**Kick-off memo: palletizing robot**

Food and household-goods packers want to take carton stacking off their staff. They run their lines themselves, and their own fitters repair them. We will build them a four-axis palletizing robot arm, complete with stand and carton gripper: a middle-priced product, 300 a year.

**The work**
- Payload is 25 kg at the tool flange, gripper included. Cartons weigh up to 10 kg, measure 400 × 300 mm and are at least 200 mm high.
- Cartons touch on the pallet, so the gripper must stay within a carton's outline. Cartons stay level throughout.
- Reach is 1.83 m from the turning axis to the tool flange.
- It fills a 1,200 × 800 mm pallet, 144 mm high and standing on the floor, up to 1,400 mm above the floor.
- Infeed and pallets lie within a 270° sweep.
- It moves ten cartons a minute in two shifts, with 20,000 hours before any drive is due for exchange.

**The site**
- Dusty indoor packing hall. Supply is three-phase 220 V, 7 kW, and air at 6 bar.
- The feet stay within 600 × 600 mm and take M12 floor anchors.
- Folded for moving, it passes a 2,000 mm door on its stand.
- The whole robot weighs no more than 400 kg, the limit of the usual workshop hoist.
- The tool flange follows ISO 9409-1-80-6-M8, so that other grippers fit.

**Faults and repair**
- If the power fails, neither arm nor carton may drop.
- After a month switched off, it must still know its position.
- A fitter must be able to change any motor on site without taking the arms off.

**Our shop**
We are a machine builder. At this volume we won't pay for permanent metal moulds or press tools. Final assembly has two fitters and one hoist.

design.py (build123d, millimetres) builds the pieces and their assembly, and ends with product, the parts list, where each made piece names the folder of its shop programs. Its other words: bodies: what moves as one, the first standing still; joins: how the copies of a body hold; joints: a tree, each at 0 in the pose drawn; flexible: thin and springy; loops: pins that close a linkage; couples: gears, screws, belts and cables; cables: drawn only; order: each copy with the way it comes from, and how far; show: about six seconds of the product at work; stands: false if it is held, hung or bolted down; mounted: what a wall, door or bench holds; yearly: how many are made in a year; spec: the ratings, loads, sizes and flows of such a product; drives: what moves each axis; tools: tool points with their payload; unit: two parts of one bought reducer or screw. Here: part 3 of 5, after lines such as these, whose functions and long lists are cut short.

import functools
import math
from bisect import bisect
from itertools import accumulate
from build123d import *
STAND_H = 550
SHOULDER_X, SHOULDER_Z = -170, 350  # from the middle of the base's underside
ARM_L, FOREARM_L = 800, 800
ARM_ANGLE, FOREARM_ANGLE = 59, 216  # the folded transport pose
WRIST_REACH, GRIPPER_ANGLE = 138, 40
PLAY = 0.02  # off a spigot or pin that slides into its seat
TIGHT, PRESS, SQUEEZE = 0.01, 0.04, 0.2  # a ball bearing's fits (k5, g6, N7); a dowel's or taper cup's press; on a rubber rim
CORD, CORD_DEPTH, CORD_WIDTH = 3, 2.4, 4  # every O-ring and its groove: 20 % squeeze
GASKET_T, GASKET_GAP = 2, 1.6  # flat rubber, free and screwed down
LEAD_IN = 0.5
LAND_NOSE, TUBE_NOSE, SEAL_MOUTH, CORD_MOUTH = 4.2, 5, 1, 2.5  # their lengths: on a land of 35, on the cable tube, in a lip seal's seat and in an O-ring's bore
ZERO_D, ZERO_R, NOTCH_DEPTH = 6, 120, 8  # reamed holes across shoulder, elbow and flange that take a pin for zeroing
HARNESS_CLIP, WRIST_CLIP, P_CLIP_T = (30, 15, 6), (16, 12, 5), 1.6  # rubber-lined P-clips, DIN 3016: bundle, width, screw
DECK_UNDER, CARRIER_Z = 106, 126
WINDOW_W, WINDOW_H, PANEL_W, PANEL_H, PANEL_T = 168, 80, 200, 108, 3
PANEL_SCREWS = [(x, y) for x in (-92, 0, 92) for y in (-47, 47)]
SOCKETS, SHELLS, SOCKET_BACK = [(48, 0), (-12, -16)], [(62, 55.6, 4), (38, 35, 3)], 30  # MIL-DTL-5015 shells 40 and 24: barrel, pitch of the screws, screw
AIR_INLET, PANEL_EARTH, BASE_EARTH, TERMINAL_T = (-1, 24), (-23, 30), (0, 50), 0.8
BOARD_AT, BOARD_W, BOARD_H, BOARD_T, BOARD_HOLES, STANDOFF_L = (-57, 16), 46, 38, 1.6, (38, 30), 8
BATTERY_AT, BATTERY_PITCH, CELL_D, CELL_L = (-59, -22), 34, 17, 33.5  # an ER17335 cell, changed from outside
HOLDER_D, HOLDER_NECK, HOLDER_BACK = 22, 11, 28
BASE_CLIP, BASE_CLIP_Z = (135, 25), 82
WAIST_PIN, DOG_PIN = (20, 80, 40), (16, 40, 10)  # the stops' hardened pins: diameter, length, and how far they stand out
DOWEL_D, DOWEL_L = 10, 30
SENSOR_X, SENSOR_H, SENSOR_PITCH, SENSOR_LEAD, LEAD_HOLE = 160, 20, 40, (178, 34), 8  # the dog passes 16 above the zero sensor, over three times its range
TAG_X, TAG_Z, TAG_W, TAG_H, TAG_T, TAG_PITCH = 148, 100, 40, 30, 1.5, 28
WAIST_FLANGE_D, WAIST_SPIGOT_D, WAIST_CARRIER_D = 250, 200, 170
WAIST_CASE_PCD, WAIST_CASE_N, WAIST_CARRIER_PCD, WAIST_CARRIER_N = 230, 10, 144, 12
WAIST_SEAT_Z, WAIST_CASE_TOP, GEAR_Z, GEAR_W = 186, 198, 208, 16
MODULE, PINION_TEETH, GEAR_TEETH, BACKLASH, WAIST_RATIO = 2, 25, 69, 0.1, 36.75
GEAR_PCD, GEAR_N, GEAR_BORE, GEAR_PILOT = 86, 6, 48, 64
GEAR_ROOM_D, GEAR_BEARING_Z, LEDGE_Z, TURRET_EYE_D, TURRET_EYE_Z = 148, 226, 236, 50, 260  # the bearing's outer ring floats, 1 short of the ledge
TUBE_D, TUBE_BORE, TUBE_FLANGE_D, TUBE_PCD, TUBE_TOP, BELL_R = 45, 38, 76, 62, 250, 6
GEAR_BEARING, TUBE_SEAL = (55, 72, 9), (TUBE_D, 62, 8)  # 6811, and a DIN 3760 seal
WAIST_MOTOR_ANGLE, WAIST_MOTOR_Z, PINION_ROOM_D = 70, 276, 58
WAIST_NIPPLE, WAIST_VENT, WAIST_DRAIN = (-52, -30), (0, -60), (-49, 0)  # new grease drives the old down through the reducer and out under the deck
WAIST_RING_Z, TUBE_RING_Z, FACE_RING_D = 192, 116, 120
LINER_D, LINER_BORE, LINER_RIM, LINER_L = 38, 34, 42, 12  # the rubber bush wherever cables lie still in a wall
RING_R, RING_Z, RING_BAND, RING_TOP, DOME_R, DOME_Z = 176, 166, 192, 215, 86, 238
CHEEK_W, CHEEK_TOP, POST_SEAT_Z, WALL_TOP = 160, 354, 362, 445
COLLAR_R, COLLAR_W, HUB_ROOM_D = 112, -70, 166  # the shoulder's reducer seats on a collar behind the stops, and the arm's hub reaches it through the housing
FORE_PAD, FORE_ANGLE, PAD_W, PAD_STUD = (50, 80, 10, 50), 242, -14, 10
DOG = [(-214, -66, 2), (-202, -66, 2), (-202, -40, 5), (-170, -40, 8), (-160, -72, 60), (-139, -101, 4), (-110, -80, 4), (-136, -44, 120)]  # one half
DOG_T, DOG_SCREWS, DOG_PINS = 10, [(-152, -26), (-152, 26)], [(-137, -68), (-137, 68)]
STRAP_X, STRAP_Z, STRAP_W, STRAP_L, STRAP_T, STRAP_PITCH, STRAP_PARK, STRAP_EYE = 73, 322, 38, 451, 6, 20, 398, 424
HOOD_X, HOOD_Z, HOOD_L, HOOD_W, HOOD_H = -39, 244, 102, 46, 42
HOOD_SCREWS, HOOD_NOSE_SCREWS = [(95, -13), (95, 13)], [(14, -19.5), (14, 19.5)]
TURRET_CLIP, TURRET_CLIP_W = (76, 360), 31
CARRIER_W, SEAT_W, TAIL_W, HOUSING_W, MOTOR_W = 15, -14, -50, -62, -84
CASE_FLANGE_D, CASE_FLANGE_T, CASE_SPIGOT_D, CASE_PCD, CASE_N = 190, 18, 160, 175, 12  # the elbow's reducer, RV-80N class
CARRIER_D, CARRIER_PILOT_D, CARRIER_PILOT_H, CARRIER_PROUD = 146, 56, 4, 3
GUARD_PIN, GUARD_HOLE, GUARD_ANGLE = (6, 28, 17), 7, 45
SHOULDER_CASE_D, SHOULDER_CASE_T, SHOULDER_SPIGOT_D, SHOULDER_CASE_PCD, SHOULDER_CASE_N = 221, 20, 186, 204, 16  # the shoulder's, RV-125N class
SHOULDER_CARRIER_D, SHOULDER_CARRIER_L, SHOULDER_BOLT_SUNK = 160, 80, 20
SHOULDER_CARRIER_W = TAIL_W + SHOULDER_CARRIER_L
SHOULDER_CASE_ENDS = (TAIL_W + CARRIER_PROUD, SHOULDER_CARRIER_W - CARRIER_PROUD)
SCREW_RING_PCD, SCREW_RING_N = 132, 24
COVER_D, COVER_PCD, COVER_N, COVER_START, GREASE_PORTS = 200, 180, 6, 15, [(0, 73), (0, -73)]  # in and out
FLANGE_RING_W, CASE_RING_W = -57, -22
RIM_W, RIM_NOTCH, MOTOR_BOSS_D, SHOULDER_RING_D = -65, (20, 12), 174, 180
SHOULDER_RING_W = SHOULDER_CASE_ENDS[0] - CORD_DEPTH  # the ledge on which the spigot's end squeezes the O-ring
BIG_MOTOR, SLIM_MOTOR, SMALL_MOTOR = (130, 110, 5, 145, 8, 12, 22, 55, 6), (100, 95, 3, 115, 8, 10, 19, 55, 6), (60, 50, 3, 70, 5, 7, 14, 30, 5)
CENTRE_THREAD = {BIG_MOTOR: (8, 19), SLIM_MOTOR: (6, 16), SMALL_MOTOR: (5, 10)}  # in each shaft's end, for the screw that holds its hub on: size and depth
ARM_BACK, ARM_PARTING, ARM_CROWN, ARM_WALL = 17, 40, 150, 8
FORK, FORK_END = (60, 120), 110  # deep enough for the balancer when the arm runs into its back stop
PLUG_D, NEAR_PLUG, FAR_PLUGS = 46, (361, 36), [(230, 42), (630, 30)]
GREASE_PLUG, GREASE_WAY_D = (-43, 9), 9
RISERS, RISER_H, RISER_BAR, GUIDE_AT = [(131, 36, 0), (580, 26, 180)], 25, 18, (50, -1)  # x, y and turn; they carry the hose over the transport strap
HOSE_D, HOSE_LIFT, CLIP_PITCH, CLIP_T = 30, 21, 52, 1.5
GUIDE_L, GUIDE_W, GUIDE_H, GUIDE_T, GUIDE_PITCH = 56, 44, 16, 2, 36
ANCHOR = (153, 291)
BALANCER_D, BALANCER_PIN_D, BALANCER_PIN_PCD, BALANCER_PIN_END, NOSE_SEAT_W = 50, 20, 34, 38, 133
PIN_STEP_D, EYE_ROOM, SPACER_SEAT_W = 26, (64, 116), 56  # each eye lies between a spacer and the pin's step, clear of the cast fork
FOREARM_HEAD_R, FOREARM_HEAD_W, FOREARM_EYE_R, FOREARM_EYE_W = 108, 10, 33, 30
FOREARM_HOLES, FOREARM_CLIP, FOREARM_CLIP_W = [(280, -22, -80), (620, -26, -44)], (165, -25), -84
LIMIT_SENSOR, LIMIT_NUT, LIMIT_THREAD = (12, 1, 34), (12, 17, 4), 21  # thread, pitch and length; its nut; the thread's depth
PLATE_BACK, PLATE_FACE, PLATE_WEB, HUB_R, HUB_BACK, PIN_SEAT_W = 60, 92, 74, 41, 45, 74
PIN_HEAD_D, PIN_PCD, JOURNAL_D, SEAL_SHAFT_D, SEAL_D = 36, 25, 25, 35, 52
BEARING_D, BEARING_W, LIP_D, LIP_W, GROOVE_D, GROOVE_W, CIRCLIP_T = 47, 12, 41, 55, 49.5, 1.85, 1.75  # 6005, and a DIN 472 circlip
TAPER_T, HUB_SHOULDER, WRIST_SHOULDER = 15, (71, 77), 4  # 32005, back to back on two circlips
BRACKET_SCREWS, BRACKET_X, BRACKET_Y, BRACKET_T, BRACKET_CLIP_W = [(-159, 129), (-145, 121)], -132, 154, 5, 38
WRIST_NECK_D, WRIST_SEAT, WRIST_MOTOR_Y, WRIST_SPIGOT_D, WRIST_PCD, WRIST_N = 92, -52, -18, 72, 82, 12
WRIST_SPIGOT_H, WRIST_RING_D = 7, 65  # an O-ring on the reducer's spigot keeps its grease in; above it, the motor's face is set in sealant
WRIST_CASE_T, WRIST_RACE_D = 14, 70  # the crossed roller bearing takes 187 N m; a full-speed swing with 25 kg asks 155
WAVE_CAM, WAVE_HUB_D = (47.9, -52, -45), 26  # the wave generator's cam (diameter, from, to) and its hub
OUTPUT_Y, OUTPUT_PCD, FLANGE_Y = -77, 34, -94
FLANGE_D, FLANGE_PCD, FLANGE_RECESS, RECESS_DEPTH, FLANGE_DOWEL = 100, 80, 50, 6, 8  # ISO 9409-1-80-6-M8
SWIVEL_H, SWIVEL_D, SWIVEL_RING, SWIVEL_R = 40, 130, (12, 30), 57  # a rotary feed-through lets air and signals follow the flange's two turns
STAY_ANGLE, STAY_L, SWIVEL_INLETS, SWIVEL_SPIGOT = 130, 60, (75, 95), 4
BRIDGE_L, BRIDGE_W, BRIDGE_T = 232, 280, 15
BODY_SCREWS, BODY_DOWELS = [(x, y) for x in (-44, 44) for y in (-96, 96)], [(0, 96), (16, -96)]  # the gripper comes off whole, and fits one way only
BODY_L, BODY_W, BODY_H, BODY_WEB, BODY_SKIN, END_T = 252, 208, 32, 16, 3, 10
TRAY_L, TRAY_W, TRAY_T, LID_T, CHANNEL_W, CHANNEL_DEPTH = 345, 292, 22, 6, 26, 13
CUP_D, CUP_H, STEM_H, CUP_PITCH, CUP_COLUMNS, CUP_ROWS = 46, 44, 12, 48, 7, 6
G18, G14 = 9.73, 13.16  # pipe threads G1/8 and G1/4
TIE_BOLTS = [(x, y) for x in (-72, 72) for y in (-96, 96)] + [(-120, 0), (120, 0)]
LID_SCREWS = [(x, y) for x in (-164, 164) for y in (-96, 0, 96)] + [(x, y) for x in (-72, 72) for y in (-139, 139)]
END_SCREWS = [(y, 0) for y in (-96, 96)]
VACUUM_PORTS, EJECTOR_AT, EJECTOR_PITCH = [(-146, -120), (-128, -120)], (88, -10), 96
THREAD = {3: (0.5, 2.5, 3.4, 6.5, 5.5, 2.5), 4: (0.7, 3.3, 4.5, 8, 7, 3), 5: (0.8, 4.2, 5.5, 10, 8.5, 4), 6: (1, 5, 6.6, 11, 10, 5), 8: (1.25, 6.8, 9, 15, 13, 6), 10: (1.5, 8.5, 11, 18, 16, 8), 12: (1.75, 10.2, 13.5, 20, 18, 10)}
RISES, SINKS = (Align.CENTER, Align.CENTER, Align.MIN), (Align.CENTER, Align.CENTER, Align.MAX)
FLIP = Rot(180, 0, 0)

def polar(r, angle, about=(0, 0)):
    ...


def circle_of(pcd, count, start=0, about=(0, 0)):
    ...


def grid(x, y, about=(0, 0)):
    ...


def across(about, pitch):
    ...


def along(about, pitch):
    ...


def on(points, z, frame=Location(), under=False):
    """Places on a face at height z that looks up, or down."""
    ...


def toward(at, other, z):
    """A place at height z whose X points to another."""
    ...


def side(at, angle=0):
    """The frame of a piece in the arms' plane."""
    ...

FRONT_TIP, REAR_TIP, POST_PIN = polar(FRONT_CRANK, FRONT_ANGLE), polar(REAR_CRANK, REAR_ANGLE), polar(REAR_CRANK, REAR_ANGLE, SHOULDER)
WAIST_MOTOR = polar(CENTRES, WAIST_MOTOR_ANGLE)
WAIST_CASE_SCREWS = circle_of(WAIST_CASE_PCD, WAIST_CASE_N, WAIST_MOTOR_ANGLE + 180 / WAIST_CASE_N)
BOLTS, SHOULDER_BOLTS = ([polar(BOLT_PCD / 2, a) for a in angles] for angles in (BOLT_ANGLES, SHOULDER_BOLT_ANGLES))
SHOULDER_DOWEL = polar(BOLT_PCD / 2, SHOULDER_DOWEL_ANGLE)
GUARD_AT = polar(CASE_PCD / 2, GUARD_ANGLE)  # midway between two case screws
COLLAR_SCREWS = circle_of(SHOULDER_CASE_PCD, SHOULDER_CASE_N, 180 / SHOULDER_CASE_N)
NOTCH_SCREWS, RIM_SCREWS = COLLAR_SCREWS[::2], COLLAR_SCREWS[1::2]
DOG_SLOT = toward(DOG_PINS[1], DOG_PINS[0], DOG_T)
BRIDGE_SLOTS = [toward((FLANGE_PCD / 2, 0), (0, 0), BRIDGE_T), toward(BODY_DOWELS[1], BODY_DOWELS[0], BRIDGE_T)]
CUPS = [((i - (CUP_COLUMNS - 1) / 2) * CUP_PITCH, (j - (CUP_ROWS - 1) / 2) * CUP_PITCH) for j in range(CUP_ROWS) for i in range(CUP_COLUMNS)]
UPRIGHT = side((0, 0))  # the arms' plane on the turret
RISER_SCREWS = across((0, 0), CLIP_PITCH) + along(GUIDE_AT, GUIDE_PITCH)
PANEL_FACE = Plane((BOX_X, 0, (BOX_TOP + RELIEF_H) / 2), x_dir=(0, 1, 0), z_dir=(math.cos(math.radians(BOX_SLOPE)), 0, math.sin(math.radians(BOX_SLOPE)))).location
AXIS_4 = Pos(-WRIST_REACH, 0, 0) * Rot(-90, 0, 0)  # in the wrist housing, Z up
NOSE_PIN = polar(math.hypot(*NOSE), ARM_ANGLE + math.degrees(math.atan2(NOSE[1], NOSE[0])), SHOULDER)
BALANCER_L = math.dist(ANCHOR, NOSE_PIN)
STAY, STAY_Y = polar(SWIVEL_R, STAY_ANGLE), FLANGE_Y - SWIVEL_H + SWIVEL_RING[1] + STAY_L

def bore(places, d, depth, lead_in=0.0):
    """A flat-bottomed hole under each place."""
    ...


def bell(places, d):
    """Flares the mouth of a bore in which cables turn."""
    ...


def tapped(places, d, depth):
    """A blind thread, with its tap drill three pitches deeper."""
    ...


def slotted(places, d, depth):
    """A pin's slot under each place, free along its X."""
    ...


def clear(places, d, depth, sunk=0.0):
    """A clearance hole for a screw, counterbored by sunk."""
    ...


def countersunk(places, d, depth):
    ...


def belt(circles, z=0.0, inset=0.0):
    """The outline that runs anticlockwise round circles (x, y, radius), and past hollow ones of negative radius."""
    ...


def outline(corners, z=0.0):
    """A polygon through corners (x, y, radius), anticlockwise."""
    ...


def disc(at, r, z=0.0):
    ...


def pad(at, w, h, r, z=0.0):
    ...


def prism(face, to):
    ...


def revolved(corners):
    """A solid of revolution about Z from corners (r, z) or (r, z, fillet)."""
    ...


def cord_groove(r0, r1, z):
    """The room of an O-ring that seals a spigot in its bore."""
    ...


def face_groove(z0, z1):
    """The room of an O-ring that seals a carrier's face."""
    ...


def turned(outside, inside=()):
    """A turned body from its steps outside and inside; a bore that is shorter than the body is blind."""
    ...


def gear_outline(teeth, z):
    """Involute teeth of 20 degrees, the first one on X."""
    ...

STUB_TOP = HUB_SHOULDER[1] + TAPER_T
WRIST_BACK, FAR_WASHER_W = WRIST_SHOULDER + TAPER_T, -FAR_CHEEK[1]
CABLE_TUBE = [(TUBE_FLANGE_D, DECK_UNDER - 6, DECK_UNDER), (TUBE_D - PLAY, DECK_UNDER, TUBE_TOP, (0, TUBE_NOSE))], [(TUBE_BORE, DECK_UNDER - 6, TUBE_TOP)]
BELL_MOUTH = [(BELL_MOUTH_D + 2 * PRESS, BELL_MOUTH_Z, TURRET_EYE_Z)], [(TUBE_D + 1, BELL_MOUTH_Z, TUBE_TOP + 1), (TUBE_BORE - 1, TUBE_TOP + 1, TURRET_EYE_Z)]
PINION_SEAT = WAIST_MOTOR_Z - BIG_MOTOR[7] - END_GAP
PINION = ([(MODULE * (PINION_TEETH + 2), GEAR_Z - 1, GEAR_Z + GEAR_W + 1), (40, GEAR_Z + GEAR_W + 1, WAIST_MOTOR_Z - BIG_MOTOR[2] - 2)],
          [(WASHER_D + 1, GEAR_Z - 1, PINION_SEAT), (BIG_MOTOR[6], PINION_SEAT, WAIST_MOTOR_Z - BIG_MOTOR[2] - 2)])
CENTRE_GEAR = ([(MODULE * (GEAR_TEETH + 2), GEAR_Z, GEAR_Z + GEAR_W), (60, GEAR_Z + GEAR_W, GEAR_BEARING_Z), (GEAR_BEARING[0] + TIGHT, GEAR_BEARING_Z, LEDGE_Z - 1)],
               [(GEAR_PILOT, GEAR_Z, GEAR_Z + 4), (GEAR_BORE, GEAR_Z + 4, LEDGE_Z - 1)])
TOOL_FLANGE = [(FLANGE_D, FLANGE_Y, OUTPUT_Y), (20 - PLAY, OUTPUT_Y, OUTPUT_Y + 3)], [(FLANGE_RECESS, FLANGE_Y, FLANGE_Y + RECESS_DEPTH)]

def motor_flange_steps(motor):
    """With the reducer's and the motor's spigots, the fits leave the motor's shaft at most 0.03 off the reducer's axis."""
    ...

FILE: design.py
def motor_holes(motor):
    """A flange's threads for its motor, and its grease ports."""
    tapped(on(circle_of(motor[3], 4, 45), MOTOR_W, under=True), 8, 15)
    bore(on(GREASE_PORTS, MOTOR_W, under=True), 6, 10)
    bore(on(GREASE_PORTS, MOTOR_W, under=True), THREAD[6][1], 40)

def shoulder_flange_steps():
    cup = [(SHOULDER_CARRIER_D + 6, TAIL_W - 1, SHOULDER_RING_W), (SHOULDER_SPIGOT_D, SHOULDER_RING_W, -SHOULDER_CASE_T)]
    return [(MOTOR_BOSS_D, MOTOR_W, RIM_W), (SHOULDER_CASE_D, RIM_W, -SHOULDER_CASE_T)], motor_flange_steps(BIG_MOTOR)[1] + cup


def make_shoulder_flange():
    width, depth = RIM_NOTCH
    with BuildPart() as flange:
        add(turned(*shoulder_flange_steps()))
        with Locations(*[toward(at, (0, 0), -SHOULDER_CASE_T) for at in NOTCH_SCREWS]):
            Box(2 * width, width, depth, align=SINKS, mode=Mode.SUBTRACT)
        clear(on(RIM_SCREWS, RIM_W, under=True), 10, -SHOULDER_CASE_T - RIM_W)
        motor_holes(BIG_MOTOR)
    return flange.part


def make_motor_flange(motor):
    with BuildPart() as flange:
        add(turned(*motor_flange_steps(motor)))
        add(cord_groove(CASE_SPIGOT_D / 2 - CORD_DEPTH, COVER_D / 2, FLANGE_RING_W), mode=Mode.SUBTRACT)
        clear(on(circle_of(COVER_PCD, COVER_N, COVER_START), MOTOR_W, under=True), 8, HOUSING_W - MOTOR_W, 9)
        motor_holes(motor)
    return flange.part


def make_cable_tube():
    with BuildPart() as pipe:
        add(turned(*CABLE_TUBE))
        bell(on([(0, 0)], DECK_UNDER - 6, under=True), TUBE_BORE)
        clear(on(circle_of(TUBE_PCD, 4, 45), DECK_UNDER), 5, 6)
    return pipe.part


def make_bell_mouth():  # it turns with the turret, and keeps the harness off the tube's end
    with BuildPart() as guide:
        add(turned(*BELL_MOUTH))
        bell(on([(0, 0)], TURRET_EYE_Z), TUBE_BORE - 1)
    return guide.part


def keyway(motor, z0, z1):
    """The slot in a hub for a motor's key, DIN 6885."""
    shaft, key = motor[6], motor[8]
    return prism(pad(((shaft / 2 + key / 2 - 0.2) / 2, 0), shaft / 2 + key / 2 - 0.2, key, 0, z0), z1)


def gear(steps, teeth):
    with BuildPart() as wheel:
        add(turned(*steps))
        d, z0, z1 = steps[0][0]
        add(prism(disc((0, 0), d / 2 + 1, z0), z1) - prism(gear_outline(teeth, z0), z1), mode=Mode.SUBTRACT)
    return wheel.part


def make_pinion():
    with BuildPart() as pinion:
        add(gear(PINION, PINION_TEETH))
        add(keyway(BIG_MOTOR, PINION_SEAT, WAIST_MOTOR_Z), mode=Mode.SUBTRACT)
    return pinion.part


def make_centre_gear():
    with BuildPart() as wheel:
        add(gear(CENTRE_GEAR, GEAR_TEETH))
        clear(on(circle_of(GEAR_PCD, GEAR_N), GEAR_Z + GEAR_W), 6, GEAR_W, 7)
    return wheel.part


def make_tool_flange():  # ISO 9409-1-80-6-M8
    with BuildPart() as flange:
        add(turned(*TOOL_FLANGE))
        clear(on(circle_of(OUTPUT_PCD, 6), FLANGE_Y + RECESS_DEPTH, under=True), 6, 11, 6)
        bore(on(circle_of(FLANGE_PCD, 6, 30), OUTPUT_Y), 8, OUTPUT_Y - FLANGE_Y)
        bore(on([(FLANGE_PCD / 2, 0)], OUTPUT_Y), FLANGE_DOWEL, OUTPUT_Y - FLANGE_Y)
        bore(on([(FLANGE_D / 2, 0)], OUTPUT_Y), ZERO_D, NOTCH_DEPTH)  # the zero pin's notch
    return flange.part


# ---------------------------------------------------------------- gripper


def make_bridge_plate():
    with BuildPart() as plate:
        Box(BRIDGE_L, BRIDGE_W, BRIDGE_T, align=RISES)
        countersunk(on(circle_of(FLANGE_PCD, 6, 30), 0, under=True), 8, BRIDGE_T)
        bore(on([(0, 0)], BRIDGE_T), FLANGE_RECESS, BRIDGE_T, LEAD_IN)
        bore(on(BODY_DOWELS[:1], BRIDGE_T), FLANGE_DOWEL, BRIDGE_T)
        slotted(BRIDGE_SLOTS, FLANGE_DOWEL, BRIDGE_T)
        clear(on(BODY_SCREWS, BRIDGE_T), 8, BRIDGE_T, 8)
        bore(on(across(EJECTOR_AT, EJECTOR_PITCH), BRIDGE_T), 4, BRIDGE_T)
    return plate.part


BODY_CELLS = [(s * (BODY_W - BODY_WEB) / 4, (BODY_W - 3 * BODY_WEB) / 2, BODY_H - 2 * BODY_SKIN) for s in (-1, 1)]  # middle, width, height


def make_gripper_body():
    with BuildPart() as body:
        with BuildSketch(Plane.YZ):
            Rectangle(BODY_W, BODY_H)
            for y, w, h in BODY_CELLS:
                with Locations((y, 0)):
                    Rectangle(w, h, mode=Mode.SUBTRACT)
        extrude(amount=BODY_L / 2, both=True)
        tapped(on(TIE_BOLTS, -BODY_H / 2, under=True), 6, 18)
        tapped(on(BODY_SCREWS, BODY_H / 2), 8, 20)
        bore(on(BODY_DOWELS, BODY_H / 2), FLANGE_DOWEL, BODY_H)
        tapped([place for end in BODY_ENDS for place in on(END_SCREWS, 0, end)], 5, 13)
    return body.part


BODY_ENDS = [Plane((s * BODY_L / 2, 0, 0), x_dir=(0, s, 0), z_dir=(s, 0, 0)).location for s in (-1, 1)]


def make_end_plate():
    with BuildPart() as plate:
        Box(BODY_W, BODY_H - 1, END_T, align=RISES)
        clear(on(END_SCREWS, END_T), 5, END_T, 5.5)
    return plate.part


def tray_sheet(thickness):
    with BuildPart() as sheet:
        with BuildSketch():
            RectangleRounded(TRAY_L, TRAY_W, 4)
        extrude(amount=thickness)
        clear(on(TIE_BOLTS, thickness), 6, thickness)
    return sheet.part


CHANNEL_ROWS = sorted({y for _, y in CUPS})
CHANNEL_L, CROSS_CHANNEL_W = (CUP_COLUMNS - 1) * CUP_PITCH + CHANNEL_W, 20


def make_cup_tray():
    with BuildPart() as tray:
        add(tray_sheet(TRAY_T))
        with BuildSketch(Plane.XY.offset(TRAY_T)):  # the vacuum chamber
            with Locations(*[(0, y) for y in CHANNEL_ROWS]):
                RectangleRounded(CHANNEL_L, CHANNEL_W, 10)
            Rectangle(CROSS_CHANNEL_W, 2 * CHANNEL_ROWS[-1])
        extrude(amount=-CHANNEL_DEPTH, mode=Mode.SUBTRACT)
        bore(on(CUPS, TRAY_T), G18, TRAY_T)
        tapped(on(LID_SCREWS, TRAY_T), 4, 10)
    return tray.part


def make_tray_gasket():
    with BuildPart() as gasket:
        add(tray_sheet(GASKET_T))
        bore(on(TIE_BOLTS, GASKET_T), 12.5, GASKET_T)  # for the washers through which the tie bolts clamp
        clear(on(LID_SCREWS, GASKET_T), 4, GASKET_T)
        bore(on(VACUUM_PORTS, GASKET_T), 14, GASKET_T)
    return gasket.part


def make_tray_lid():
    with BuildPart() as lid:
        add(tray_sheet(LID_T))
        countersunk(on(LID_SCREWS, LID_T), 4, LID_T)
        bore(on(VACUUM_PORTS, LID_T), G18, LID_T)
    return lid.part


# ---------------------------------------------------------------- sheet pieces and brackets


def make_transport_strap():
    """For transport its upper end is sprung 10 mm in and screwed to the lower arm."""
    with BuildPart() as strap:
        half, top = STRAP_W / 2, STRAP_L - 16
        add(prism(outline([(-half, -16, 3), (half, -16, 3), (half, top - 20, 6), (9, top, 6), (-9, top, 6), (-half, top - 20, 6)]), STRAP_T))
        clear(on(along((0, 0), STRAP_PITCH) + [(0, STRAP_EYE)], STRAP_T), 6, STRAP_T)
        bore(on([(0, STRAP_PARK)], STRAP_T), 6, STRAP_T)  # holds the transport screw while the robot works
    return strap.part


def dog_outline():
    return outline(DOG + [(x, -y, r) for x, y, r in DOG[::-1]])


def make_stop_dog():
    with BuildPart() as dog:
        add(prism(dog_outline(), DOG_T))
        bore(on(DOG_PINS[:1], DOG_T), DOG_PIN[0], DOG_T)
        slotted([DOG_SLOT], DOG_PIN[0], DOG_T)
        countersunk(on(DOG_SCREWS, 0, under=True), 12, DOG_T)
    return dog.part


def make_side_tag():
    with BuildPart() as tag:
        add(prism(pad((0, 0), TAG_W, TAG_H, 2), TAG_T))
        clear(on(along((0, 0), TAG_PITCH), TAG_T), 4, TAG_T)
    return tag.part


def make_panel_gasket():
    with BuildPart() as gasket:
        add(prism(pad((0, 0), PANEL_W, PANEL_H, 5), GASKET_T))
        add(prism(pad((0, 0), WINDOW_W, WINDOW_H, 10), GASKET_T), mode=Mode.SUBTRACT)
        clear(on(PANEL_SCREWS, GASKET_T), 5, GASKET_T)
    return gasket.part


POWER_SCREWS, SOCKET_SCREWS = (grid(pitch, pitch, at) for at, (_, pitch, _) in zip(SOCKETS, SHELLS))
BOARD_POSTS, BATTERY_SCREWS = grid(*BOARD_HOLES, BOARD_AT), along(BATTERY_AT, BATTERY_PITCH)


def make_connector_panel():
    with BuildPart() as panel:
        add(prism(pad((0, 0), PANEL_W, PANEL_H, 5), PANEL_T))
        clear(on(PANEL_SCREWS + [PANEL_EARTH], PANEL_T), 5, PANEL_T)
        for at, d in zip([*SOCKETS, BATTERY_AT], (SHELLS[0][0], SHELLS[1][0], HOLDER_D)):
            bore(on([at], PANEL_T), d + 0.5, PANEL_T)
        bore(on(POWER_SCREWS, PANEL_T), 4, PANEL_T)
        bore(on([AIR_INLET], PANEL_T), 13.5, PANEL_T)
        bore(on(SOCKET_SCREWS + BOARD_POSTS + BATTERY_SCREWS, PANEL_T), 3, PANEL_T)
    return panel.part


def make_battery_board():
    with BuildPart() as board:
        add(prism(pad((0, 0), BOARD_W, BOARD_H, 0), BOARD_T))
        bore(on(grid(*BOARD_HOLES), BOARD_T), 3.2, BOARD_T)
    return board.part


def make_hose_guide():
    half, t = GUIDE_W / 2, GUIDE_T
    with BuildPart() as guide:
        add(Plane.YZ.location * prism(outline([(-half, 0, 2 * t), (half, 0, 2 * t), (half, GUIDE_H, 0), (half - t, GUIDE_H, 0), (half - t, t, t), (t - half, t, t), (t - half, GUIDE_H, 0), (-half, GUIDE_H, 0)], -GUIDE_L / 2), GUIDE_L / 2))
        clear(on(along((0, 0), GUIDE_PITCH), t), 5, t)
    return guide.part


def riser_outline():
    bar, wing, body, end = RISER_BAR / 2, CLIP_PITCH / 2 + 8, GUIDE_W / 2 - 4, GUIDE_AT[0] + GUIDE_L / 2
    half = [(-bar, -wing, 3), (bar, -wing, 3), (bar, -body, 8), (end, -body, 3)]
    return outline(half + [(x, -y, r) for x, y, r in half[::-1]])


def make_hose_riser():
    """The foot of a hose clip and of the guide beside it."""
    with BuildPart() as riser:
        add(prism(riser_outline(), RISER_H))
        clear(on(RISER_SCREWS, RISER_H), 5, RISER_H)
    return riser.part


BRACKET_FOOT = [(-167, 123, 3), (-143, 109, 3), (-136, 115, 3), (-136, BRACKET_Y + 5, 0), (-167, BRACKET_Y + 5, 0)]
SHELF_L, SHELF_W = CLIP_PITCH + 18, (BRACKET_CLIP_W - 12, BRACKET_CLIP_W + 12)
BRACKET_W = PLATE_FACE - 3


def make_hose_bracket():
    """A foot on the elbow plate's face, bent over its top edge into a shelf for the hose's clip."""
    t, top = BRACKET_T, BRACKET_Y + BRACKET_T
    with BuildPart() as bracket:
        angle = outline([(100, BRACKET_W, 0), (BRACKET_Y, BRACKET_W, t), (BRACKET_Y, BRACKET_CLIP_W, 0), (top, BRACKET_CLIP_W, 0), (top, BRACKET_W + t, 2 * t), (100, BRACKET_W + t, 0)], -250)
        add((Plane.YZ.location * prism(angle, 0)) & prism(outline(BRACKET_FOOT), 100))
        add(SHELF * prism(pad((0, 0), SHELF_L, SHELF_W[1] - SHELF_W[0], 3), -t))
        clear(on(BRACKET_SCREWS, BRACKET_W + t), 5, t)
        bore(on(along((0, 0), CLIP_PITCH), 0, SHELF), 5, t)
    return bracket.part


SHELF = Pos(BRACKET_X, BRACKET_Y + BRACKET_T, BRACKET_CLIP_W) * Rot(-90, 0, 0)
HOOD_TROUGH, HOOD_EAR, HOOD_GAP = (HOSE_D + 2, 84, HOSE_LIFT + HOSE_D / 2 + 1), (88, 10), (34, 50, 8)  # width, length, depth; start, step down from the top; from, to, floor


def make_hose_hood():
    """Covers the cables' way into the near cheek; its gap holds the collar on the hose's end."""
    with BuildPart() as hood:
        with Locations((HOOD_L / 2, 0, 0)):
            Box(HOOD_L, HOOD_W, HOOD_H, align=RISES)
        add(prism(pad((HOOD_TROUGH[1] / 2 - 10, 0), HOOD_TROUGH[1] + 20, HOOD_TROUGH[0], 8), HOOD_TROUGH[2]), mode=Mode.SUBTRACT)
        add(prism(pad((sum(HOOD_GAP[:2]) / 2, 0), HOOD_GAP[1] - HOOD_GAP[0], 60, 0, HOOD_GAP[2]), HOOD_H), mode=Mode.SUBTRACT)
        add(prism(pad((HOOD_EAR[0] + 20, 0), 40, 60, 0, HOOD_H - HOOD_EAR[1]), HOOD_H), mode=Mode.SUBTRACT)
        clear(on(HOOD_SCREWS, HOOD_H), 5, HOOD_H)
        clear(on(HOOD_NOSE_SCREWS, HOOD_H), 3, HOOD_H)
    return hood.part


# ---------------------------------------------------------------- bought units


def servo_case(motor, length):
    """An AC servo motor's housing with its encoder cap and two plugs; its face is on z = 0 and its shaft points down."""
    size, spigot, lip, pcd, screw_d, flange, shaft = motor[:7]
    corners, plug = circle_of(pcd, 4, 45), size / 6 + 2
    with BuildPart() as case:
        add(prism(pad((0, 0), size, size, size / 9), flange))
        add(prism(pad((0, 0), size - 2, size - 2, size / 9, flange), 0.86 * length))
        bore(on(corners, length), THREAD[screw_d][4] + 5, length - flange)
        with Locations(*[Rot(0, 0, 45 + 90 * k) * Pos(pcd / 2 + 15, 0, flange) for k in range(4)]):
            Box(30, THREAD[screw_d][4] + 5, length, align=RISES, mode=Mode.SUBTRACT)
        add(revolved([(0, 0.86 * length), (0.38 * size, 0.86 * length), (0.37 * size, length, 4), (0, length)]))
        Cylinder(spigot / 2 - PLAY / 2, lip, align=SINKS)
        for z, d in zip(plug_heights(length), (plug, 0.8 * plug)):
            add(Pos(0.33 * size, 0, z) * Rot(0, 90, 0) * prism(disc((0, 0), d / 2), 0.17 * size + 0.8 * plug))
        clear(on(corners, flange), screw_d, flange)
        add(servo_spindle(motor, length, 0.05, 0.5), mode=Mode.SUBTRACT)
    return case.part


def plug_heights(length):
    return 0.72 * length, 0.93 * length


def servo_spindle(motor, length, play=0.0, gap=0.0):
    """Shaft, magnet drum, brake disc and encoder disc."""
    size, shaft, out = motor[0], motor[6] - PLAY, motor[7]
    drums, corners = [(0.12, 0.62, 0.26), (0.72, 0.76, 0.3), (0.9, 0.92, 0.2)], [(0, -out), (shaft / 2 + play - LEAD_IN, -out), (shaft / 2 + play, LEAD_IN - out)]
    neck = shaft / 2 + 3 + play
    corners += [(shaft / 2 + play, -motor[2] - 2), (neck, -motor[2] - 2)]
    for a, b, r in drums:
        z0, z1 = a * length - play, b * length + play
        corners += [(neck, z0), (r * size + gap, z0), (r * size + gap, z1), (neck, z1)]
    return revolved(corners[:-1] + [(0, corners[-1][1])])


def servo_rotor(motor, length):
    shaft, out, key = motor[6:]
    with BuildPart() as rotor:
        add(servo_spindle(motor, length))
        add(Pos(shaft / 2 - key / 2 - 0.5, 0, -0.58 * out) * Rot(0, 90, 0) * prism(pad((0, 0), 0.7 * out, key - PLAY, key / 2 - 0.1), key))  # its key, DIN 6885 A
        bore(on([(0, 0)], -out, under=True), *CENTRE_THREAD[motor])
    return rotor.part


def case_bore(carrier_d, end, top):
    """Corners (r, z) of a cycloidal reducer's case round its carrier; pins, discs, main bearings and the output's seal aren't drawn."""
    r = carrier_d / 2 + 0.05
    return [(r, top), (r, -4.05), (r - 8, -4.05), (r - 8, -33.95), (r, -33.95), (r, end)]


def make_shoulder_reducer_case():
    """Its front spigot sits in the turret, and its rear one carries the motor's flange."""
    (end, top), spigot, rim = SHOULDER_CASE_ENDS, (SHOULDER_SPIGOT_D - PLAY) / 2, SHOULDER_CASE_D / 2
    with BuildPart() as case:
        add(revolved([(spigot - LEAD_IN, end), (spigot, end + LEAD_IN), (spigot, -SHOULDER_CASE_T), (rim, -SHOULDER_CASE_T), (rim, 0), (spigot, 0), (spigot, top - 1), (spigot - 1, top),
                      *case_bore(SHOULDER_CARRIER_D, end, top)]))
        clear(on(COLLAR_SCREWS, 0), 10, SHOULDER_CASE_T)
    return case.part


def make_elbow_reducer_case():
    spigot, top, end = (CASE_SPIGOT_D - PLAY) / 2, SEAT_W + CASE_FLANGE_T, TAIL_W
    with BuildPart() as case:
        add(revolved([(CASE_SPIGOT_D / 2 - 1, end), (spigot, end + 1), (spigot, SEAT_W), (CASE_FLANGE_D / 2, SEAT_W), (CASE_FLANGE_D / 2, top), (CASE_SPIGOT_D / 2, top),
                      (CASE_SPIGOT_D / 2, CARRIER_W - CARRIER_PROUD), *case_bore(CARRIER_D, end, CARRIER_W - CARRIER_PROUD)]))
        add(cord_groove(CASE_SPIGOT_D / 2 - CORD_DEPTH, CASE_SPIGOT_D / 2, CASE_RING_W), mode=Mode.SUBTRACT)
        clear(on(circle_of(CASE_PCD, CASE_N), top), 8, CASE_FLANGE_T)
        bore(on([GUARD_AT], top), GUARD_HOLE, CASE_FLANGE_T)
    return case.part


INPUT_GEAR, INPUT_ROOM = (30, -24, -14), (0.1, 0.8)  # screwed to the end of the motor's shaft, it goes in through the seal, and has room in the reducer across and along its axis


def reducer_carrier(through):
    """through: the shoulder's, which takes through-bolts."""
    r, face = (SHOULDER_CARRIER_D / 2, SHOULDER_CARRIER_W) if through else (CARRIER_D / 2, CARRIER_W)
    end, pilot = TAIL_W, CARRIER_PILOT_D / 2 - PLAY / 2
    neck, high = SEAL_SHAFT_D / 2 + INPUT_ROOM[0], INPUT_GEAR[2] + INPUT_ROOM[1]
    with BuildPart() as carrier:
        add(revolved([(neck, end), (r, end), (r, -34), (r - 8, -34), (r - 8, -4), (r, -4), (r, face), (pilot, face), (pilot, face + CARRIER_PILOT_H - 1), (pilot - 1, face + CARRIER_PILOT_H), (0, face + CARRIER_PILOT_H),
                      (0, high), (neck, high)]))
        if through:
            clear(on(SHOULDER_BOLTS, end, under=True), 12, face - end, SHOULDER_BOLT_SUNK)
            bore(on([SHOULDER_DOWEL], face), DOWEL_D, DOWEL_L / 2 + 2)
            bore(on([GREASE_PLUG], face), GREASE_WAY_D, face - end)
            add(face_groove(face - CORD_DEPTH, face), mode=Mode.SUBTRACT)
        else:
            bore(on(BOLTS, CARRIER_W), 10, 20)
            bore(on(circle_of(SCREW_RING_PCD, SCREW_RING_N), CARRIER_W), 6, 14)
    return carrier.part


def make_reducer_input(motor):
    end, floor = MOTOR_W + motor[2] + 4, MOTOR_W + motor[7]  # 2 clear of the shoulder on the motor's shaft, and seated on its end
    with BuildPart() as shaft:
        add(turned([(SEAL_SHAFT_D, end, INPUT_GEAR[1], (0, LAND_NOSE)), INPUT_GEAR], [(motor[6], end, floor)]))
        add(keyway(motor, MOTOR_W, floor), mode=Mode.SUBTRACT)
        countersunk(on([(0, 0)], INPUT_GEAR[2]), CENTRE_THREAD[motor][0], INPUT_GEAR[2] - floor)
    return shaft.part


def make_waist_reducer_case():
    r, s = WAIST_CARRIER_D / 2 + 0.05, WAIST_SPIGOT_D / 2 - PLAY
    with BuildPart() as case:
        add(revolved([(r, CARRIER_Z + 8), (s, CARRIER_Z + 8), (s, RING_Z), (WAIST_FLANGE_D / 2, RING_Z), (WAIST_FLANGE_D / 2, WAIST_SEAT_Z), (s, WAIST_SEAT_Z), (s, WAIST_CASE_TOP - 1), (s - 1, WAIST_CASE_TOP),
                      (r, WAIST_CASE_TOP), (r, 181.95), (r - 8.05, 181.95), (r - 8.05, 150.05), (r, 150.05)]))
        add(cord_groove(WAIST_SPIGOT_D / 2 - CORD_DEPTH, WAIST_SPIGOT_D / 2, WAIST_RING_Z), mode=Mode.SUBTRACT)
        clear(on(WAIST_CASE_SCREWS, RING_Z, under=True), 10, WAIST_SEAT_Z - RING_Z, 11)
    return case.part


def make_waist_reducer_carrier():
    r = WAIST_CARRIER_D / 2 - PLAY
    with BuildPart() as carrier:
        add(revolved([(26, CARRIER_Z), (r - 1, CARRIER_Z), (r, CARRIER_Z + 1), (r, 150), (r - 8.03, 150), (r - 8.03, 182), (r, 182), (r, WAIST_CASE_TOP - 2), (34.05, WAIST_CASE_TOP - 2), (34.05, 186.05), (40.05, 186.05), (40.05, 175.95), (26, 175.95)]))
        bore(on(circle_of(WAIST_CARRIER_PCD, WAIST_CARRIER_N), CARRIER_Z, under=True), 10, 19)
        bore(on([WAIST_DRAIN], CARRIER_Z, under=True), 8, WAIST_CASE_TOP - CARRIER_Z)  # the grease's way
        add(face_groove(CARRIER_Z, CARRIER_Z + CORD_DEPTH), mode=Mode.SUBTRACT)
    return carrier.part


def make_waist_reducer_input():
    with BuildPart() as hub:
        add(turned([(80, 176, 186), (68, 186, WAIST_CASE_TOP - 1), (100, WAIST_CASE_TOP - 1, GEAR_Z), (GEAR_PILOT - PLAY, GEAR_Z, GEAR_Z + 3)], [(GEAR_BORE + 2, 176, GEAR_Z + 3)]))
        bore(on(circle_of(GEAR_PCD, GEAR_N), GEAR_Z), 6, GEAR_Z - WAIST_CASE_TOP + 1)
    return hub.part


def wrist_race(play=0.0):
    """The crossed rollers, drawn as a vee between the rings."""
    r, y = WRIST_RACE_D / 2 - 2 + play, WRIST_SEAT - WRIST_CASE_T / 2
    return [(r, y - 4), (r + 4, y), (r, y + 4), (r, y + 5 + play)]


def make_wrist_reducer_case():
    """Strain wave unit: circular spline and the outer ring of its crossed roller bearing."""
    s, low, top, race = WRIST_SPIGOT_D / 2 - PLAY / 2, WRIST_SEAT - WRIST_CASE_T, WRIST_SEAT + WRIST_SPIGOT_H, wrist_race(0.05)
    with BuildPart() as case:
        add(revolved([(race[0][0], OUTPUT_Y + 1), (s + 1, OUTPUT_Y + 1), (s + 1, low), (WRIST_NECK_D / 2, low), (WRIST_NECK_D / 2, WRIST_SEAT), (s, WRIST_SEAT), (s, top - 1), (s - 1, top), (25.05, top), (25.05, race[-1][1]), *race[::-1]]))
        clear(on(circle_of(WRIST_PCD, WRIST_N), low, under=True), 4, WRIST_CASE_T)
    return case.part


def make_wrist_reducer_output():
    race = wrist_race()
    with BuildPart() as cup:
        add(revolved([(10, OUTPUT_Y), (race[0][0], OUTPUT_Y), *race, (26, race[-1][1]), (26, -64), (25, -64), (25, -45), (24, -45), (24, -64), (0, -64), (0, OUTPUT_Y + 4), (10, OUTPUT_Y + 4)]))
        bore(on(circle_of(OUTPUT_PCD, 6), OUTPUT_Y, under=True), 6, 12)
    return cup.part


def make_wave_generator():
    (_, low, high), shoulder = WAVE_CAM, WRIST_MOTOR_Y - SMALL_MOTOR[2] - 2
    with BuildPart() as plug:
        add(turned([WAVE_CAM, (WAVE_HUB_D, high, shoulder)], [(SMALL_MOTOR[6], low, shoulder)]))
        add(keyway(SMALL_MOTOR, low, shoulder), mode=Mode.SUBTRACT)
    return plug.part


def make_swivel_rotor():
    """The feed-through's core, between the tool flange and the gripper: ISO 9409-1-80-6-M8."""
    (low, high), spigot = SWIVEL_RING, FLANGE_RECESS - PLAY
    with BuildPart() as core:
        add(turned([(spigot, -SWIVEL_SPIGOT, 0), (FLANGE_D, 0, low - 0.1), (FLANGE_D - 4, low - 0.1, high + 0.1), (FLANGE_D, high + 0.1, SWIVEL_H), (spigot, SWIVEL_H, SWIVEL_H + SWIVEL_SPIGOT)],
                   [(40, -SWIVEL_SPIGOT, SWIVEL_H + SWIVEL_SPIGOT)]))
        clear(on(circle_of(FLANGE_PCD, 6, 30), SWIVEL_H), 8, SWIVEL_H)
        bore(on([(FLANGE_PCD / 2, 0)], SWIVEL_H), FLANGE_DOWEL, SWIVEL_H)
    return core.part


def make_swivel_stator():
    with BuildPart() as collar:
        add(turned([(SWIVEL_D, *SWIVEL_RING)], [(FLANGE_D - 3.9, *SWIVEL_RING)]))
        clear(on([STAY], SWIVEL_RING[0], under=True), 6, SWIVEL_H, 6.5)
    return collar.part


def balancer_eye(x):
    """A cross tube with its sealed spherical plain bearing, drawn as a plain bore."""
    ends = EYE_ROOM[0] + 0.5, EYE_ROOM[1] - 0.5
    return Pos(x, 0, 0) * turned([(36, *ends)], [(BALANCER_PIN_D + 0.04, *ends)])


BALANCER_AXIS = Pos(0, 0, sum(FORK) / 2) * Rot(0, 90, 0)
BALANCER_BORE = (204, 298)  # the piston's room, from the anchor


def make_balancer_cylinder():
    r = BALANCER_D / 2
    with BuildPart() as cylinder:
        add(balancer_eye(0))
        add(BALANCER_AXIS * revolved([(0, 13), (11, 13), (11, 30), (r - 2, 34), (r - 2, 168), (r + 0.5, 168), (r + 0.5, 178), (r, 178), (r, 330, 3), (10.05, 330), (10.05, BALANCER_BORE[1]), (20.05, BALANCER_BORE[1]), (20.05, BALANCER_BORE[0]), (18, BALANCER_BORE[0]), (18, 46), (0, 46)]))
    return cylinder.part


def make_balancer_rod():
    with BuildPart() as rod:
        add(balancer_eye(BALANCER_L))
        add(BALANCER_AXIS * revolved([(0, 264), (20, 264), (20, 278), (10, 278), (10, BALANCER_L - 13), (0, BALANCER_L - 13)]))
    return rod.part

def ring(inner, outer, width, edge=0.3):
    with BuildPart() as part:
        Cylinder(outer / 2, width, align=RISES)
        Hole(inner / 2)
        chamfer(part.edges().filter_by(GeomType.CIRCLE), edge)
    return part.part


def dowel(d, length):
    return revolved([(0, 0), (0.4 * d, 0), (d / 2, d / 10), (d / 2, length - d / 10), (0.4 * d, length), (0, length)])


def diamond_pin(length):
    """A dowel whose free half is relieved on both sides along X."""
    with BuildPart() as pin:
        add(dowel(DOWEL_D, length))
        with Locations(*[Rot(0, 0, turn) * Pos(0.75 * DOWEL_D, 0, length / 2) for turn in (30, 150, 210, 330)]):
            Box(0.9 * DOWEL_D, 2 * DOWEL_D, length, align=RISES, mode=Mode.SUBTRACT)
    return pin.part


def make_gear_bearing_inner():
    """With its row of balls, drawn as a rib."""
    with BuildPart() as inner:
        add(ring(GEAR_BEARING[0], 61, GEAR_BEARING[2]))
        add(Pos(0, 0, 2.5) * ring(60, 68, GEAR_BEARING[2] - 5))
    return inner.part


def make_gear_bearing_outer():
    with BuildPart() as outer:
        add(ring(61, *GEAR_BEARING[1:]))
        add(make_gear_bearing_inner(), mode=Mode.SUBTRACT)
    return outer.part


def make_taper_cup():  # 32005, its back on z = 0
    with BuildPart() as cup:
        add(revolved([(19.1, 0), (BEARING_D / 2, 0, 1), (BEARING_D / 2, 11.5), (22.4, 11.5)]))
    return cup.part


def make_taper_cone():  # with its rollers and cage as one band
    with BuildPart() as cone:
        add(revolved([(JOURNAL_D / 2, 0, 0.5), (15.2, 0), (15.2, 2.4), (19.5, 1.55), (22.3, 11.3), (18.5, 12.4), (18.5, TAPER_T), (JOURNAL_D / 2, TAPER_T, 1)]))
    return cone.part


def lip_seal(shaft, outside, w):
    r, h = shaft / 2, (outside + SQUEEZE - shaft) / 2
    case = [(0.93, 0), (1, 0.1), (1, 0.9), (0.93, 1), (0.76, 1), (0.72, 0.95), (0.72, 0.28)]
    lip = [(0.3, 0.28), (0.25, 0.42), (0.36, 0.6), (0.36, 0.88), (0.23, 0.95), (0, 0.72), (0.205, 0.28), (0.22, 0)]
    with BuildPart() as seal:
        add(revolved([(r + a * h, b * w) for a, b in case] + [(r + a * w, b * w) for a, b in lip]))
    return seal.part


def o_ring(inside):
    with BuildPart() as cord:
        Torus((inside + CORD) / 2, CORD / 2)
    return cord.part


def make_circlip():
    outer = GROOVE_D / 2
    with BuildPart() as clip:
        with BuildSketch():
            Circle(outer)
            with Locations((0, -0.9)):
                Circle(outer - 3.5, mode=Mode.SUBTRACT)
            with Locations((0, 3.9 - outer)):
                RectangleRounded(17, 5.4, 1)
            Circle(outer, mode=Mode.INTERSECT)
            Rectangle(7.3, 2 * outer, align=(Align.CENTER, Align.MAX), mode=Mode.SUBTRACT)
            with Locations((-6.1, 4.2 - outer), (6.1, 4.2 - outer)):
                Circle(1.25, mode=Mode.SUBTRACT)
        extrude(amount=CIRCLIP_T)
    return clip.part


def buffer(d, height, pin):
    with BuildPart() as sleeve:
        add(turned([(d, 0, height)], [(pin[0] - 3 * SQUEEZE, 0, pin[2])]))
    return sleeve.part


def stop_pad(size):
    d, thickness, stud, _ = size
    with BuildPart() as cushion:
        add(revolved([(0, -PAD_STUD), (stud / 2, -PAD_STUD), (stud / 2, 0), (d / 2, 0), (d / 2, thickness, 3), (0, thickness)]))
    return cushion.part


def make_hole_plug():
    rim = PLUG_D / 2 + 3 * SQUEEZE
    with BuildPart() as plug:
        add(revolved([(0, 0), (PLUG_D / 2 - 2, 0), (PLUG_D / 2 - 2, -7), (PLUG_D / 2 - 0.6, -7), (rim, -6), (rim, 0), (PLUG_D / 2 + 3, 0), (PLUG_D / 2 + 3, 2, 1.5), (0, 2)]))
    return plug.part


def make_grommet():
    rim = LEAD_HOLE / 2 + SQUEEZE
    with BuildPart() as grommet:
        add(revolved([(2, -9), (rim - 0.5, -9), (rim, -8), (rim, 0), (rim + 2, 0), (rim + 1, 3), (2, 3)]))
    return grommet.part


def make_cable_liner():
    r, inside = LINER_D / 2 + 2 * SQUEEZE, LINER_BORE / 2
    with BuildPart() as liner:
        add(revolved([(inside, -LINER_L, 1), (r - 0.8, -LINER_L), (r, 2 - LINER_L), (r, 0), (LINER_RIM / 2, 0), (LINER_RIM / 2, 2), (inside, 2, 1.8)]))
    return liner.part


def make_ring_terminal():
    with BuildPart() as terminal:
        add(prism(belt([(0, 0, 4.75), (9, 0, 1.7)]), TERMINAL_T))
        add(Pos(7.3, 0, 2.5) * Rot(0, 90, 0) * prism(disc((0, 0), 2.4), 10.5))
        bore(on([(0, 0)], TERMINAL_T), 5.3, TERMINAL_T)
    return terminal.part


def make_hose_collar():
    """Three ribs; the hose runs along Z."""
    length, r = HOOD_GAP[1] - HOOD_GAP[0] - 0.4, HOSE_D / 2 + 4
    with BuildPart() as collar:
        add(ring(HOSE_D, 2 * r, length))
        for z in (length / 3, 2 * length / 3):
            add(revolved([(r - 2, z - 0.6), (r + 1, z - 1.6), (r + 1, z + 1.6), (r - 2, z + 0.6)]), mode=Mode.SUBTRACT)
    return collar.part


def make_hose_clamp():
    """A two-hole clamp that grips the hose all round; the hose runs along X."""
    r, t = HOSE_D / 2, CLIP_T
    with BuildPart() as clip:
        with BuildSketch(Plane.YZ):
            Rectangle(2 * (r + t), HOSE_LIFT, align=(Align.CENTER, Align.MIN))
            with Locations((0, HOSE_LIFT)):
                Circle(r + t)
                Circle(r, mode=Mode.SUBTRACT)
        extrude(amount=9, both=True)
        add(prism(pad((0, 0), 14, CLIP_PITCH + 12, 5), t))
        clear(on(across((0, 0), CLIP_PITCH), t), 5, t)
    return clip.part


def clip_eye(size):
    """The middle of a P-clip's bundle, from its screw; the bundle runs along X."""
    return Pos(0, size[0] / 2 + 10, size[0] / 2 + 2)


def make_p_clip(size):
    d, width, screw_d = size
    with BuildPart() as clip:
        add(clip_eye(size) * Rot(0, 90, 0) * Pos(0, 0, -width / 2) * ring(d, d + 4, width))
        add(prism(pad((0, d / 4), width - 1, d / 2 + 14, 2), P_CLIP_T))
        clear(on([(0, 0)], P_CLIP_T), screw_d, P_CLIP_T)
    return clip.part


def hexagon(flats, z0, z1):
    with BuildSketch(Plane.XY.offset(z0)) as nut:
        RegularPolygon(flats / 2, 6, major_radius=False)
    return prism(nut.sketch.face(), z1)


def make_cup_stem():
    with BuildPart() as stem:
        add(hexagon(14, -STEM_H, 0))
        Cylinder(G18 / 2, 7, align=RISES)
        Cylinder(5.5, STEM_H + 7, align=SINKS)
        Cylinder(2.5, 60, mode=Mode.SUBTRACT)
    return stem.part


def make_bellows_cup():  # it snaps over a barb on its stem, drawn as a tight bore
    wall, fold, r = 2.6, (CUP_H - 7) / 2.7, CUP_D / 2
    outside = [(7.9, -STEM_H), (7.9, -STEM_H - 7)]
    for k in range(2):
        z = -STEM_H - 7 - k * fold
        outside += [(r, z - 0.5 * fold), (r, z - 0.6 * fold), (14, z - fold)]
    outside.append((r, -STEM_H - CUP_H))
    with BuildPart() as cup:
        add(revolved([(x - wall, z) for x, z in outside] + outside[::-1]))
    return cup.part


def push_in(thread, flats, length, inward=0):
    """A straight push-in fitting for tube 8; inward: a second socket behind its thread."""
    with BuildPart() as fitting:
        add(hexagon(flats, 0, 7))
        Cylinder(6.5, length, align=RISES)
        Cylinder(thread / 2, 10 if inward else 6, align=SINKS)
        if inward:
            Cylinder(5.5, inward, align=SINKS)
        Cylinder(3, 80, mode=Mode.SUBTRACT)
        bore(on([(0, 0)], length), 8, length - 4)
    return fitting.part


def hex_nut(d, flats, height):
    with BuildPart() as nut:
        add(hexagon(flats, 0, height))
        Hole(d / 2)
    return nut.part


def make_grease_nipple():
    with BuildPart() as nipple:
        add(hexagon(7, 0, 3))
        add(revolved([(0, -5), (3, -5), (3, 3), (2.2, 3), (2.2, 6), (3.25, 7.5), (2, 10), (0, 10)]))
    return nipple.part


EJECTOR_L, EJECTOR_W, EJECTOR_H, EJECTOR_PORTS, SWITCH_AT = 84, 40, 30, (-9, 9), (0, -24)


def make_ejector():
    with BuildPart() as ejector:
        add(prism(pad((0, 0), EJECTOR_W, EJECTOR_L, 3), EJECTOR_H))
        add(prism(pad((0, 0), 20, EJECTOR_PITCH + 12, 3), 4))
        for x in EJECTOR_PORTS:  # vacuum at the front, air and silencer at the back
            add(Pos(x, 0, 20) * Rot(90, 0, 0) * prism(disc((0, 0), 5, -EJECTOR_L / 2 - 10), EJECTOR_L / 2 + 10))
        clear(on(across((0, 0), EJECTOR_PITCH), 4), 4, 4)
        bore(on([SWITCH_AT], EJECTOR_H), G18, 8)
    return ejector.part


def make_vacuum_switch():
    with BuildPart() as switch:
        add(prism(pad(SWITCH_AT, 30, 30, 2, EJECTOR_H), EJECTOR_H + 24))
        add(prism(disc(SWITCH_AT, G18 / 2, EJECTOR_H), EJECTOR_H - 7))
    return switch.part


def make_zero_sensor():
    with BuildPart() as sensor:
        add(prism(pad((0, 0), 42, 28, 3), SENSOR_H))
        add(prism(pad((0, 0), 14, SENSOR_PITCH + 10, 3), 4))
        clear(on(across((0, 0), SENSOR_PITCH), 4), 4, 4)
    return sensor.part


def make_limit_sensor():  # its face is on z = 0
    with BuildPart() as sensor:
        add(turned([(LIMIT_SENSOR[0], -LIMIT_SENSOR[2], 0)]))
    return sensor.part


def make_socket(shell):
    d, pitch, screw_d = shell
    with BuildPart() as socket:
        add(prism(pad((0, 0), 1.25 * pitch, 1.25 * pitch, 4), 3))
        add(turned([(d, -SOCKET_BACK, 15)], [(d - 4, 5, 15)]))
        with Locations((0, d / 2 - 2.5, 5)):
            Box(3, 3, 9, align=RISES)  # its key
        clear(on(grid(pitch, pitch), 3), screw_d, 3)
    return socket.part


def make_battery_holder():
    with BuildPart() as holder:
        add(prism(pad((0, 0), BATTERY_PITCH + 8, HOLDER_D + 4, 4), 3))
        add(turned([(HOLDER_D, -HOLDER_BACK, HOLDER_NECK)]))
        bore(on([(0, 0)], HOLDER_NECK), CELL_D + 0.5, CELL_L)
        clear(on(along((0, 0), BATTERY_PITCH), 3), 3, 3)
    return holder.part


def make_battery_cap():
    with BuildPart() as cap:
        add(turned([(HOLDER_D + 4, 5, HOLDER_NECK + 3)], [(HOLDER_D, 5, HOLDER_NECK)]))
    return cap.part


def make_battery():
    with BuildPart() as cell:
        add(turned([(CELL_D, HOLDER_NECK - CELL_L, HOLDER_NECK)]))
    return cell.part


def hex_standoff(d, flats, length, stud):
    with BuildPart() as standoff:
        add(hexagon(flats, 0, length))
        Cylinder(d / 2, stud, align=SINKS)
        bore(on([(0, 0)], length), d, 2 * d)
    return standoff.part


@functools.cache
def screw(size):
    """A standard screw by its name, such as ISO4762 M8x30; the face that bears is on z = 0."""
    kind, (d, length) = size.split()[0], map(int, size.split("M")[1].split("x"))
    head, key, tip, dome = THREAD[d][4] / 2, THREAD[d][5], min(0.12 * d, 0.6), (0.95 if d < 6 else 0.875) * d
    shank = [(0, -length), (d / 2 - tip, -length), (d / 2, tip - length)]
    crown, top = {"ISO4762": ([(d / 2, 0), (head, 0), (head, 0.9 * d), (head - 0.08 * d, d)], d),
                  "ISO7380": ([(d / 2, 0), (dome, 0), (dome, 0.08 * d), (0.7 * d, 0.36 * d), (0.38 * d, 0.55 * d)], 0.55 * d),
                  "ISO10642": ([(d / 2, -0.62 * d), (1.12 * d, 0)], 0), "ISO4026": ([(d / 2, 0)], 0), "ISO4017": ([(d / 2, 0)], 0)}[kind]
    with BuildPart() as part:
        add(revolved(shank + crown + [(0, top)]))
        if kind == "ISO4017":
            add(hexagon(1.5 * d, 0, 0.625 * d))
        else:
            add(hexagon(key if kind == "ISO4762" else 0.6 * d if kind != "ISO4026" else d / 2, top - (0.55 if kind == "ISO4762" else 0.35) * d, top), mode=Mode.SUBTRACT)
    return part.part


# ---------------------------------------------------------------- places

SHOULDER_AT = (SHOULDER_X, STAND_H + SHOULDER_Z)
ELBOW_AT = polar(ARM_L, ARM_ANGLE, SHOULDER_AT)
WRIST_AT = polar(FOREARM_L, FOREARM_ANGLE, ELBOW_AT)
BASE = Pos(0, 0, STAND_H)
TURRET, ARM, FOREARM, PLATE, WRIST = BASE * UPRIGHT, side(SHOULDER_AT, ARM_ANGLE), side(ELBOW_AT, FOREARM_ANGLE), side(ELBOW_AT), side(WRIST_AT)
HOUSING, ARM_HEAD, POST_TOP = side(SHOULDER_AT), side(ELBOW_AT, ARM_ANGLE), TURRET * Pos(*POST_PIN)
COLLAR, SHOULDER_OUTPUT = HOUSING * Pos(0, 0, COLLAR_W), ARM * Pos(0, 0, COLLAR_W)
FRONT_LINK, REAR_LINK = PLATE * Pos(*FRONT_TIP) * Rot(0, 0, FOREARM_ANGLE), POST_TOP * Rot(0, 0, ARM_ANGLE)
BALANCER_ANGLE = math.degrees(math.atan2(NOSE_PIN[1] - ANCHOR[1], NOSE_PIN[0] - ANCHOR[0]))
BALANCER = TURRET * Pos(*ANCHOR) * Rot(0, 0, BALANCER_ANGLE)
EYES = [POST_TOP, PLATE * Pos(*REAR_TIP), PLATE * Pos(*FRONT_TIP), WRIST * Pos(*FRONT_TIP)]  # of the rear link, then of the front link
LINK_BEARINGS = [eye * Pos(0, 0, LIP_W - k * BEARING_W) for eye in EYES for k in (1, 2)]
TAPERS = [PLATE * Pos(0, 0, HUB_SHOULDER[0]) * FLIP, PLATE * Pos(0, 0, HUB_SHOULDER[1]), WRIST * Pos(0, 0, -WRIST_SHOULDER) * FLIP, WRIST * Pos(0, 0, WRIST_SHOULDER)]
SEALS = [COLLAR * Pos(0, 0, HOUSING_W + 2), FOREARM * Pos(0, 0, HOUSING_W + 2), PLATE * Pos(0, 0, HUB_BACK), WRIST * Pos(0, 0, -FOREARM_EYE_W), WRIST * Pos(0, 0, FOREARM_EYE_W) * FLIP]
WASHERS = [eye * Pos(0, 0, LIP_W - 2 * BEARING_W) * FLIP for eye in EYES] + [PLATE * Pos(0, 0, STUB_TOP)] + on([WAIST_MOTOR], PINION_SEAT, BASE, True) + on([(0, 0)], FAR_WASHER_W, WRIST, True)
MESH = Rot(0, 0, WAIST_MOTOR_ANGLE)
GEAR_AT, PINION_AT = BASE * MESH, BASE * Pos(*WAIST_MOTOR) * MESH
NECK = WRIST * AXIS_4
MOTORS = [BASE * Pos(*WAIST_MOTOR, WAIST_MOTOR_Z) * Rot(0, 0, 90), COLLAR * Pos(0, 0, MOTOR_W) * FLIP, FOREARM * Pos(0, 0, MOTOR_W) * FLIP, NECK * Pos(0, 0, WRIST_MOTOR_Y) * Rot(0, 0, 90)]
HUB_WASHER_AT = NECK * Pos(0, 0, WAVE_CAM[1]) * FLIP
FLANGE = NECK * Rot(0, 0, GRIPPER_ANGLE)
BRIDGE = FLANGE * Pos(0, 0, FLANGE_Y - SWIVEL_H - BRIDGE_T)
SWIVEL_RING_AT = NECK * Pos(0, 0, FLANGE_Y - SWIVEL_H)
BODY = BRIDGE * Pos(0, 0, -BODY_H / 2)
LID = BRIDGE * Pos(0, 0, -BODY_H - LID_T)
TRAY = LID * Pos(0, 0, -GASKET_GAP - TRAY_T)
EJECTOR = BRIDGE * Pos(*EJECTOR_AT, BRIDGE_T)
PANEL = BASE * PANEL_FACE * Pos(0, 0, GASKET_GAP)
TERMINALS = [BASE * Pos(*BASE_EARTH, DECK_UNDER) * FLIP, PANEL * Pos(*PANEL_EARTH) * Rot(0, 0, -90) * FLIP]
BOARD = PANEL * Pos(*BOARD_AT, -STANDOFF_L) * FLIP
HOOD, STRAP = TURRET * Pos(HOOD_X, HOOD_Z, CHEEK_W), TURRET * Pos(STRAP_X, STRAP_Z, CHEEK_W)
HOSE_CLIPS = [*on(RISERS, ARM_CROWN + RISER_H, ARM), PLATE * SHELF * Rot(0, 0, 90), *on([FOREARM_CLIP], FOREARM_CLIP_W, FOREARM, True)]
HARNESS_CLIPS = on([BASE_CLIP], BASE_CLIP_Z, BASE, True) + on([TURRET_CLIP], TURRET_CLIP_W, TURRET, True)
